Subject: Connecting link for No. 140 roller chain

Hello,

Our customers run single-strand ASME B29.1 No. 140 roller chain on conveyors, mixers and farm machines. They need a connecting link that closes a length of chain into a loop or mends a broken one on site, and that can be opened again for service. We expect to make 50,000 a year.

It joins two inner links. These are at most 37.18 mm wide over their plates, which are 5.6 mm thick. Their bushings have a bore of 12.74 mm or more, made for a 12.70 mm journal. The pitch is 44.45 mm. The standard lets outer links be 36.45 mm high at most. The chain case leaves 36 mm to each side of the chain's centre line.

The link must not be the weak spot. It has to take the chain's rated pull of 52.3 kN, coming and going for the life of the chain, and must not break below 172.4 kN. Most drives pull about 12 kN, slowly, on sprockets of 17 teeth or more. Sprockets out of line push sideways with up to 1 kN, sometimes all at one end of the link. Expect grit, rain and rubbing against guides. Oil is dripped on.

The fitter has a chain puller, a hammer and pliers, and no press. The joint is often closed beside a sprocket, so he has free room at only one end. Towards the other end, no part of the link may reach more than 60 mm from its middle, even during fitting.

We are a chain works, with our own press shop, heat treatment and grinding. We can keep only one press tool for each chain size.

Regards

The designer's answer:

**1. What the link has to survive**

Each side of the link carries half the pull: 26.15 kN pulsating, and 86.2 kN once without breaking. On 17 teeth each joint swings 360/17 = 21° under load, so it is a plain bearing as well as a tension member. Side thrust of 1 kN may fall on one pin alone. Everything done on site must be done by hand.

**2. One side stays shut, the other comes off by hand**

The link is a fixed plate carrying two pins, and a cover plate that slips over their free ends.

- Riveting both plates gives the strongest link, but it can't be closed or opened with pliers.
- Two loose plates would double the loose fasteners and leave the pins free to turn in the plates, so wear would move into the plate holes.
- A cover plate pressed on would do better in fatigue, but a tight fit takes an estimated 14 kN a pin, which the fitter doesn't have.

The fixed plate's holes are 12.62 mm on 12.70 mm pins, 0.08 tight. The cover plate's are 12.78, 0.08 loose. The plates stand 37.6 mm apart, which leaves 0.42 mm over the widest inner link.

**3. Plates with no weak section to spare**

The plates are 5.6 mm thick, like the chain's own, and 36.3 mm high, just under the standard's limit, because height beside the holes is what carries the pull. The cover plate has (36.3 − 12.78) × 5.6 = 132 mm² there. The waist is 23 mm wide, 129 mm², so it works about as hard as the eyes; more width there would add little but weight. The outline is four tangent arcs, with no corner to start a crack.

At 172.4 kN the waist sees 86,200/129 = 670 MPa. 42CrMo4 hardened through to 42 HRC has about 1,320 MPa.

Fatigue is harder. At the rated pull the cover plate has 26,150/131.7 = 199 MPa beside the hole. A stress concentration of about 3.5 makes that 695 MPa at the edge, so 347 MPa of amplitude about a mean of 347. With an estimated endurance limit of 393 MPa, the Goodman sum is 347/393 + 347/1,320 = 1.15: a plain hole cracks. A hard ball forced through after hardening leaves the wall in compression. If that cancels the mean stress, the sum falls to 0.88. Both plates get this treatment, and shot-blasting as well.

**4. Plain pins, hard where they run**

The standard fixes the 12.70 mm diameter. The pin keeps it from plate to plate. A seat 1 mm smaller would give the fixed plate a shoulder, but would raise the shear there from 206 to 243 MPa and add a notch.

Bending is worst when the inner links sit against the fixed plate and the cover plate is out against its stop. The lever from mid-plate to mid-plate is then 2.8 + 1.0 + 2.8 = 6.6 mm. The stress is 26,150 × 6.6/201.1 = 858 MPa in the skin, and 723 MPa under a case 1.0 mm deep. I choose 20MnCr5 with a skin of 58 HRC for wear and a core of 37 HRC, which yields at about 890 MPa.

The free tip has a 1.2 mm round, so it finds the bushing and the cover plate when slightly off centre. The tail stands 2 mm behind the fixed plate and is kept free of the case, so that it can be staked. Two crossed blows leave a 9 mm square and four facets, whose lips reach 13.3 mm across, just over the hole's 13.2 mm mouth.

**5. A lock that rubbing can't push off**

A spring clip in grooves is quick, but only its own spring keeps it on, and this chain rubs against guides. I use a split cotter through each pin: it can't leave until its bent leg is straightened. The size is 1/8 × 1 in, with a 3 mm shank in a 3.6 mm hole.

With 1 kN on one cotter, two sections of 7 mm² share it: 500/7 = 71 MPa in shear. The cover plate meets the cotters after 0.3 mm, and they give another 0.3 mm in their holes. Beyond the hole the pin has 4.2 mm of steel, which puts its end 7.8 mm in front of the cover plate.

**6. Getting both cotters in from one end**

Cotters set across the link would go in easily, but their bent legs would reach 22 mm from the pin's axis, past the plate's edge at 18 mm, and meet the guides. So they lie along the link. A cotter entering from the blocked end would start with its eye about 70 mm from the middle of the link, and only 60 mm is free. So both enter from the open end. But a shut cotter is 41 mm long and the pins leave only 44.45 − 12.7 = 31.75 mm between them, so the far one can't go in straight.

I turn the far pin's cross hole by 11°. The cotter can rock another 2.7° in its hole, so it enters at 13.7° and passes above the near pin. There the line is 44.45 × sin 13.7° = 10.5 mm from the near pin's axis. Less 6.35 for the pin and 4.0 for half the eye, 0.2 mm is left. With the hole turned only 10°, the eye would hit the pin on a straight push. The pins stay identical; only their angle in the press fixture differs.

**7. Making 50,000 a year with one press tool**

- **Both plates:** one progressive die pierces, shaves and coins the holes and blanks the outline from annealed strip. This asks for one thickness, and for holes and eye walls at least twice as wide as the strip is thick; they are 2.3 and 2.1 times. The holes' coined side faces outward. After hardening and blasting, two sizes of ball make the two kinds of plate. Both are phosphated and oiled.
- **Pins:** cropped from wire and cold-headed, which forms the rounded tip and the tapered tail. They are cross-drilled while soft, case-hardened, ground centreless and blackened. One diameter without undercuts lets the grinding run through.
- **Cotters:** bought, zinc-plated mild steel to ASME B18.8.1, with one extended leg.

**8. Assembly**

In the works:
1. Stand two pins in the fixture, one cross hole along the link and the other turned 11°.
2. Press the fixed plate and pins together to a stop. The tail's 12° taper leads it into the hole.
3. Stake both tails. An estimated 60 kN a blow puts about 60,000/81 = 740 MPa on the section at the cross hole, still under the core's yield.
4. Check pitch and push-out force, and oil.

On the chain:
1. Draw the slack ends together and push the pins through the bushings.
2. Slide on the cover plate.
3. Swing the next link at the open end about 15° down, so that its pin ends are out of the way.
4. Put in the far cotter first, while the space between the pins is empty, then the near one.
5. Bend each long leg out by 30°.

**9. Check against the brief**

- **Fit to the chain:** met. Pitch 44.45 mm, journals 12.70 mm, 0.42 mm over the widest inner link.
- **Height, 36.45 mm at most:** met, 36.3 mm.
- **Chain case, 36 mm each side:** met. The tips reach 32.4 mm with the link's side play taken up.
- **Blocked end, 60 mm:** met. The far cotter's long leg reaches about 47 mm during fitting.
- **Rated pull of 52.3 kN for life:** to be tested. The pins stay under yield, but their fatigue, at 0 to 723 MPa under the case, must still be worked out before release. The plates depend on the compression left by the ball. Pulsating tests must confirm it, and core hardness must be checked on samples.
- **Breaking load, 172.4 kN:** to be tested. The plates have ample margin; the pins see 86,200/127 = 680 MPa in shear, close to what the core alone can take. Bending on the 6.6 mm lever comes on top and is far past yield at this pull. A plastic sum for both together must come first; if it fails, the pins need a stronger core or the cover plate less play.
- **Side thrust, 1 kN at one end:** to be tested. The cotters take it at 71 MPa in shear, where mild steel yields at about 140, but the hold of the press fit and the stakes must be confirmed by push-out.
- **Wear at 12 kN:** to be tested. The joint pressure is 12,000/(12.7 × 37.2) = 25 MPa, moderate for oiled chain.
- **Grit, rain and guides:** to be tested. Nothing seals the joint, the thin finishes depend on the oil, and a guide may still wear the cotters.
- **Hand tools:** met, for closing and opening. The pins are 0.04 mm loose in the bushings and the cover plate 0.08 mm on the pins, so both go on by hand. The far cotter's legs have barely entered their hole when its eye passes the near pin, so the fitter can tip it clear.
- **One press tool:** met; both plates come from it.

Weak spots I accept: the far cotter's eye has only 0.2 mm to spare on a straight push, so it may have to be tipped past the near pin; cotters are used once; and the two kinds of plate look alike, so they must be gauged and kept apart.

design.py (build123d, millimetres) builds the pieces and their assembly, and ends with product, the parts list, where each made piece names the folder of its shop programs. Its other words: bodies: what moves as one, the first standing still; joins: how the copies of a body hold; joints: a tree, each at 0 in the pose drawn; stops: copies that meet at the end of a range; order: each copy with the way it comes from, and how far; show: about six seconds of the product at work; stands: false if it is held, hung or bolted down; mounted: what a wall, door or bench holds; set: formed after fitting; part_of: the larger machine; yearly: how many are made in a year; spec: the ratings, loads, sizes and flows of such a product; turn: leaves its place by turning.

FILE: design.py
"""Cotter-type connecting link for single-strand roller chain, ASME B29.1 No. 140."""
import math

from build123d import *


# Faces that mate with the chain's inner links, ASME B29.1 No. 140
PITCH = 44.45
PIN_D = 12.7  # runs in the bushings
GAP = 37.6  # between the plates, over inner links 37.18 wide
WORKING_PULL = 52300  # newtons

# Plates
PLATE_T = 5.6
PLATE_H = 36.3
WAIST = 23
EDGE_R = 0.4  # tumbled edge, without the die's wider roll-over
HOLE_CHAMFER = 0.3  # coined on the holes' burr side, which faces outward
PRESS_HOLE_D = PIN_D - 0.08  # fixed plate grips the pins
SLIP_HOLE_D = PIN_D + 0.08  # cover plate goes on by hand

# Pins
TIP = 7.8  # proud of the cover plate
TIP_R = 1.2
TAIL = 2  # proud of the fixed plate
LEAD_L, LEAD_ANGLE = 1, 12  # taper that leads the tail into the fixed plate
STAKE_LAND = 9  # square left between two crossed stakes
STAKE_ANGLE = 20  # slope of the stakes' facets
LIP, LIP_R = 0.3, 5  # bulge that each facet raises on the tail's rim
CROSS_HOLE_D = 3.6  # takes an ASME B18.8.1 cotter pin of 1/8 in
CROSS_SINK_D = 4.2
CROSS_HOLE_TURN = 11  # degrees; the left pin's hole points past the right pin
END_PLAY = 0.3  # between cover plate and cotters

# Cotters, ASME B18.8.1 1/8 x 1 in with extended prong
COTTER_D = 3
COTTER_SLIT = 0.04  # between the legs
SHORT_LEG, LONG_LEG = 25.4, 31
SPREAD = 30  # degrees; the long leg is bent after fitting
LEG_BEND_R = 2.5
EYE_D = 8
EYE_L = 10

AXIS_Z = PLATE_H / 2
STACK = 2 * PLATE_T + GAP
PIN_L = TAIL + STACK + TIP
CROSS_HOLE_AT = STACK + END_PLAY + COTTER_D / 2  # from the back of the fixed plate
COTTER_Y = STACK / 2 - CROSS_HOLE_AT
LEFT_X, RIGHT_X = PINS_X = (-PITCH / 2, PITCH / 2)
COTTER_ROCK = math.degrees(math.atan((CROSS_HOLE_D - COTTER_D) / PIN_D))  # each way in the cross hole
ENTRY = math.radians(CROSS_HOLE_TURN + COTTER_ROCK)  # on this line the left cotter's eye clears the right pin

# The waist's arcs are tangent to both round ends.
WAIST_R = (PITCH**2 + WAIST**2 - PLATE_H**2) / (4 * (PLATE_H - WAIST))
BLEND_ANGLE = math.asin(PITCH / (PLATE_H + 2 * WAIST_R))
BLEND_X = WAIST_R * math.sin(BLEND_ANGLE)
BLEND_Y = PLATE_H / 2 * math.cos(BLEND_ANGLE)


def link_plate(hole_d):
    """Figure-of-eight plate, its outer face on z = 0."""
    with BuildPart() as plate:
        with BuildSketch():
            with BuildLine():
                for side in (1, -1):
                    ThreePointArc((-BLEND_X, side * BLEND_Y), (0, side * WAIST / 2), (BLEND_X, side * BLEND_Y))
                    ThreePointArc((side * BLEND_X, BLEND_Y), (side * (PITCH + PLATE_H) / 2, 0), (side * BLEND_X, -BLEND_Y))
            make_face()
        extrude(amount=PLATE_T)
        fillet(plate.edges().filter_by(GeomType.CIRCLE), EDGE_R)
        with GridLocations(PITCH, 0, 2, 1):
            Hole(hole_d / 2)
        coined, rolled = plate.edges(Select.LAST).filter_by(GeomType.CIRCLE).group_by(Axis.Z)
        chamfer(coined, HOLE_CHAMFER)
        fillet(rolled, EDGE_R)
    return plate.part


def make_fixed_plate():
    return link_plate(PRESS_HOLE_D)


def make_cover_plate():
    return link_plate(SLIP_HOLE_D)


def plain_pin():
    """The pin before staking, along z; z = 0 is the back of the fixed plate."""
    with BuildPart() as pin:
        with BuildSketch(Plane.XY.offset(LEAD_L - TAIL)) as shank:
            Circle(PIN_D / 2)
        extrude(amount=PIN_L - LEAD_L)
        extrude(shank.sketch, amount=-LEAD_L, taper=LEAD_ANGLE)
        fillet(pin.edges().sort_by(Axis.Z)[-1], TIP_R)
        with Locations(*[Plane((side * PIN_D / 2, 0, CROSS_HOLE_AT), z_dir=(side, 0, 0)) for side in (1, -1)]):
            CounterSinkHole(CROSS_HOLE_D / 2, CROSS_SINK_D / 2, PIN_D / 2, 90)
    return pin.part


def make_pin():
    """The pin as staked: two crossed blows leave four facets, each with a small lip."""
    with BuildPart() as pin:
        add(plain_pin())
        with BuildSketch():
            with PolarLocations(PIN_D / 2 + LIP - LIP_R, 4):
                Circle(LIP_R)
        extrude(amount=-TAIL)
        facet = Location((STAKE_LAND / 2, 0, -TAIL), (0, -STAKE_ANGLE, 0))
        for turn in range(0, 360, 90):
            split(bisect_by=Plane(Rot(Z=turn) * facet))
    return pin.part


def make_cotter():
    """As fitted, about the middle of the cross hole: eye toward +x, long leg toward +y."""
    flat = COTTER_SLIT / 2
    eye_r = (EYE_D - COTTER_D) / 2
    eye_x = PIN_D / 2 + EYE_L - EYE_D / 2
    # Straight flanks are tangent to the bends at the neck and to the eye.
    reach, rise = eye_x - PIN_D / 2, flat + LEG_BEND_R
    flank = math.sqrt(reach**2 + rise**2 - (eye_r + LEG_BEND_R) ** 2)
    flare = math.degrees(math.atan2(eye_r + LEG_BEND_R, flank) - math.atan2(rise, reach))
    with BuildPart() as cotter:
        with BuildLine() as wire:
            Line((PIN_D / 2, -flat), (PIN_D / 2 - SHORT_LEG, -flat))
            shank = Line((PIN_D / 2, flat), (-PIN_D / 2, flat))
            knee = JernArc(shank @ 1, shank % 1, LEG_BEND_R, -SPREAD)
            PolarLine(knee @ 1, LONG_LEG - PIN_D - knee.length, direction=knee % 1)
            for side in (1, -1):
                neck = JernArc((PIN_D / 2, side * flat), (1, 0), LEG_BEND_R, side * flare)
                cheek = PolarLine(neck @ 1, flank, direction=neck % 1)
                JernArc(cheek @ 1, cheek % 1, eye_r, -side * (90 + flare))
        with BuildSketch(Plane.YZ.offset(PIN_D / 2)):  # half-round wire, flat side in
            Circle(COTTER_D / 2)
            split(bisect_by=Plane.YZ.offset(flat))
        sweep(path=wire.wire())
    return cotter.part


if __name__ == "__main__":
    pin, cotter = make_pin(), make_cotter()
    assembly = Compound(children=[
        Location((0, STACK / 2, AXIS_Z), (90, 0, 0)) * make_fixed_plate(),  # Fixed plate-1
        Location((LEFT_X, STACK / 2, AXIS_Z), (90, 0, CROSS_HOLE_TURN)) * pin,  # Pin-1
        Location((RIGHT_X, STACK / 2, AXIS_Z), (90, 0, 0)) * pin,  # Pin-2
        Location((0, -STACK / 2, AXIS_Z), (-90, 0, 0)) * make_cover_plate(),  # Cover plate-1
        Location((LEFT_X, COTTER_Y, AXIS_Z), (90, 0, CROSS_HOLE_TURN - COTTER_ROCK)) * cotter,  # Cotter-1
        Location((RIGHT_X, COTTER_Y, AXIS_Z), (-90, 0, COTTER_ROCK)) * cotter,  # Cotter-2
    ])

product = {
    "name": "Roller chain connecting link, No. 140, cotter type",
    "yearly": 50000,
    "part_of": "roller chain",
    "stands": False,  # in use it hangs in the chain
    "mounted": ["Pin-2"],
    "pieces": {
        "Fixed plate": {"folder": "fixed_plate", "material": "alloy steel 42CrMo4", "finish": "dark grey phosphated steel"},
        "Cover plate": {"folder": "cover_plate", "material": "alloy steel 42CrMo4", "finish": "dark grey phosphated steel"},
        "Pin": {"folder": "pin", "material": "case-hardening steel 20MnCr5", "finish": "blackened steel", "set": True},
        "Cotter": {"bought": "opened split pin ASME B18.8.1 1/8 x 1 in, extended prong, zinc-plated steel",
                   "material": "mild steel", "finish": "zinc steel", "grams": 2, "set": True},
    },
    # The cotters have play in their holes but count with the pin link
    "bodies": {"pin link": ["Fixed plate-1", "Pin-1", "Pin-2"], "cover": ["Cover plate-1"]},
    "joins": [[f"Pin-{n}", "Fixed plate-1", how] for n in (1, 2) for how in ("press", "stake")],
    # Off the chain the cover plate slides the whole gap; on it, the inner links leave it under 1 of float.
    # It also comes right off once the cotters are bent shut and pulled; here they stay in as its stop
    "joints": [{"name": "cover", "type": "slide", "on": "pin link", "moves": "cover",
                "at": [0, -GAP / 2, AXIS_Z], "axis": [0, -1, 0], "range": [-GAP, END_PLAY]}],
    "stops": [{"joint": "cover", "at": -GAP, "between": ["Cover plate-1", "Fixed plate-1"]},
              {"joint": "cover", "at": END_PLAY, "between": ["Cover plate-1", "Cotter-1"]},
              {"joint": "cover", "at": END_PLAY, "between": ["Cover plate-1", "Cotter-2"]}],
    "order": [
        {"put": ["Fixed plate-1"]},
        {"put": ["Pin-1", "Pin-2"], "from": [0, -1, 0], "travel": 15},
        {"put": ["Cover plate-1"], "from": [0, -1, 0], "travel": 20},
        # The cotters go in with their legs shut, settle in their play and are spread. The first passes above the second pin.
        {"put": ["Cotter-1"], "turn": {"at": [LEFT_X, COTTER_Y, AXIS_Z], "axis": [0, -1, 0], "angle": 2 * COTTER_ROCK},
         "from": [math.cos(ENTRY), 0, math.sin(ENTRY)], "travel": 35},
        {"put": ["Cotter-2"], "turn": {"at": [RIGHT_X, COTTER_Y, AXIS_Z], "axis": [0, -1, 0], "angle": COTTER_ROCK},
         "from": [1, 0, 0], "travel": 35},
    ],
    "show": [{"move": {"cover": -GAP}, "seconds": 2.5}, {"move": {"cover": END_PLAY}, "seconds": 2.5},
             {"move": {"cover": 0}, "seconds": 1}],
    "spec": {
        "size": [None, PIN_L, PLATE_H],
        "grams": 300,
        "mates": [[f"Pin-{n}", "ASME B29.1 No. 140 chain pin"] for n in (1, 2)],
        # The chain's bushing lies along the whole pin and bears hardest beside the two plates.
        "loads": [{"on": "Pin-1", "newtons": WORKING_PULL, "way": [-1, 0, 0]}],
    },
}
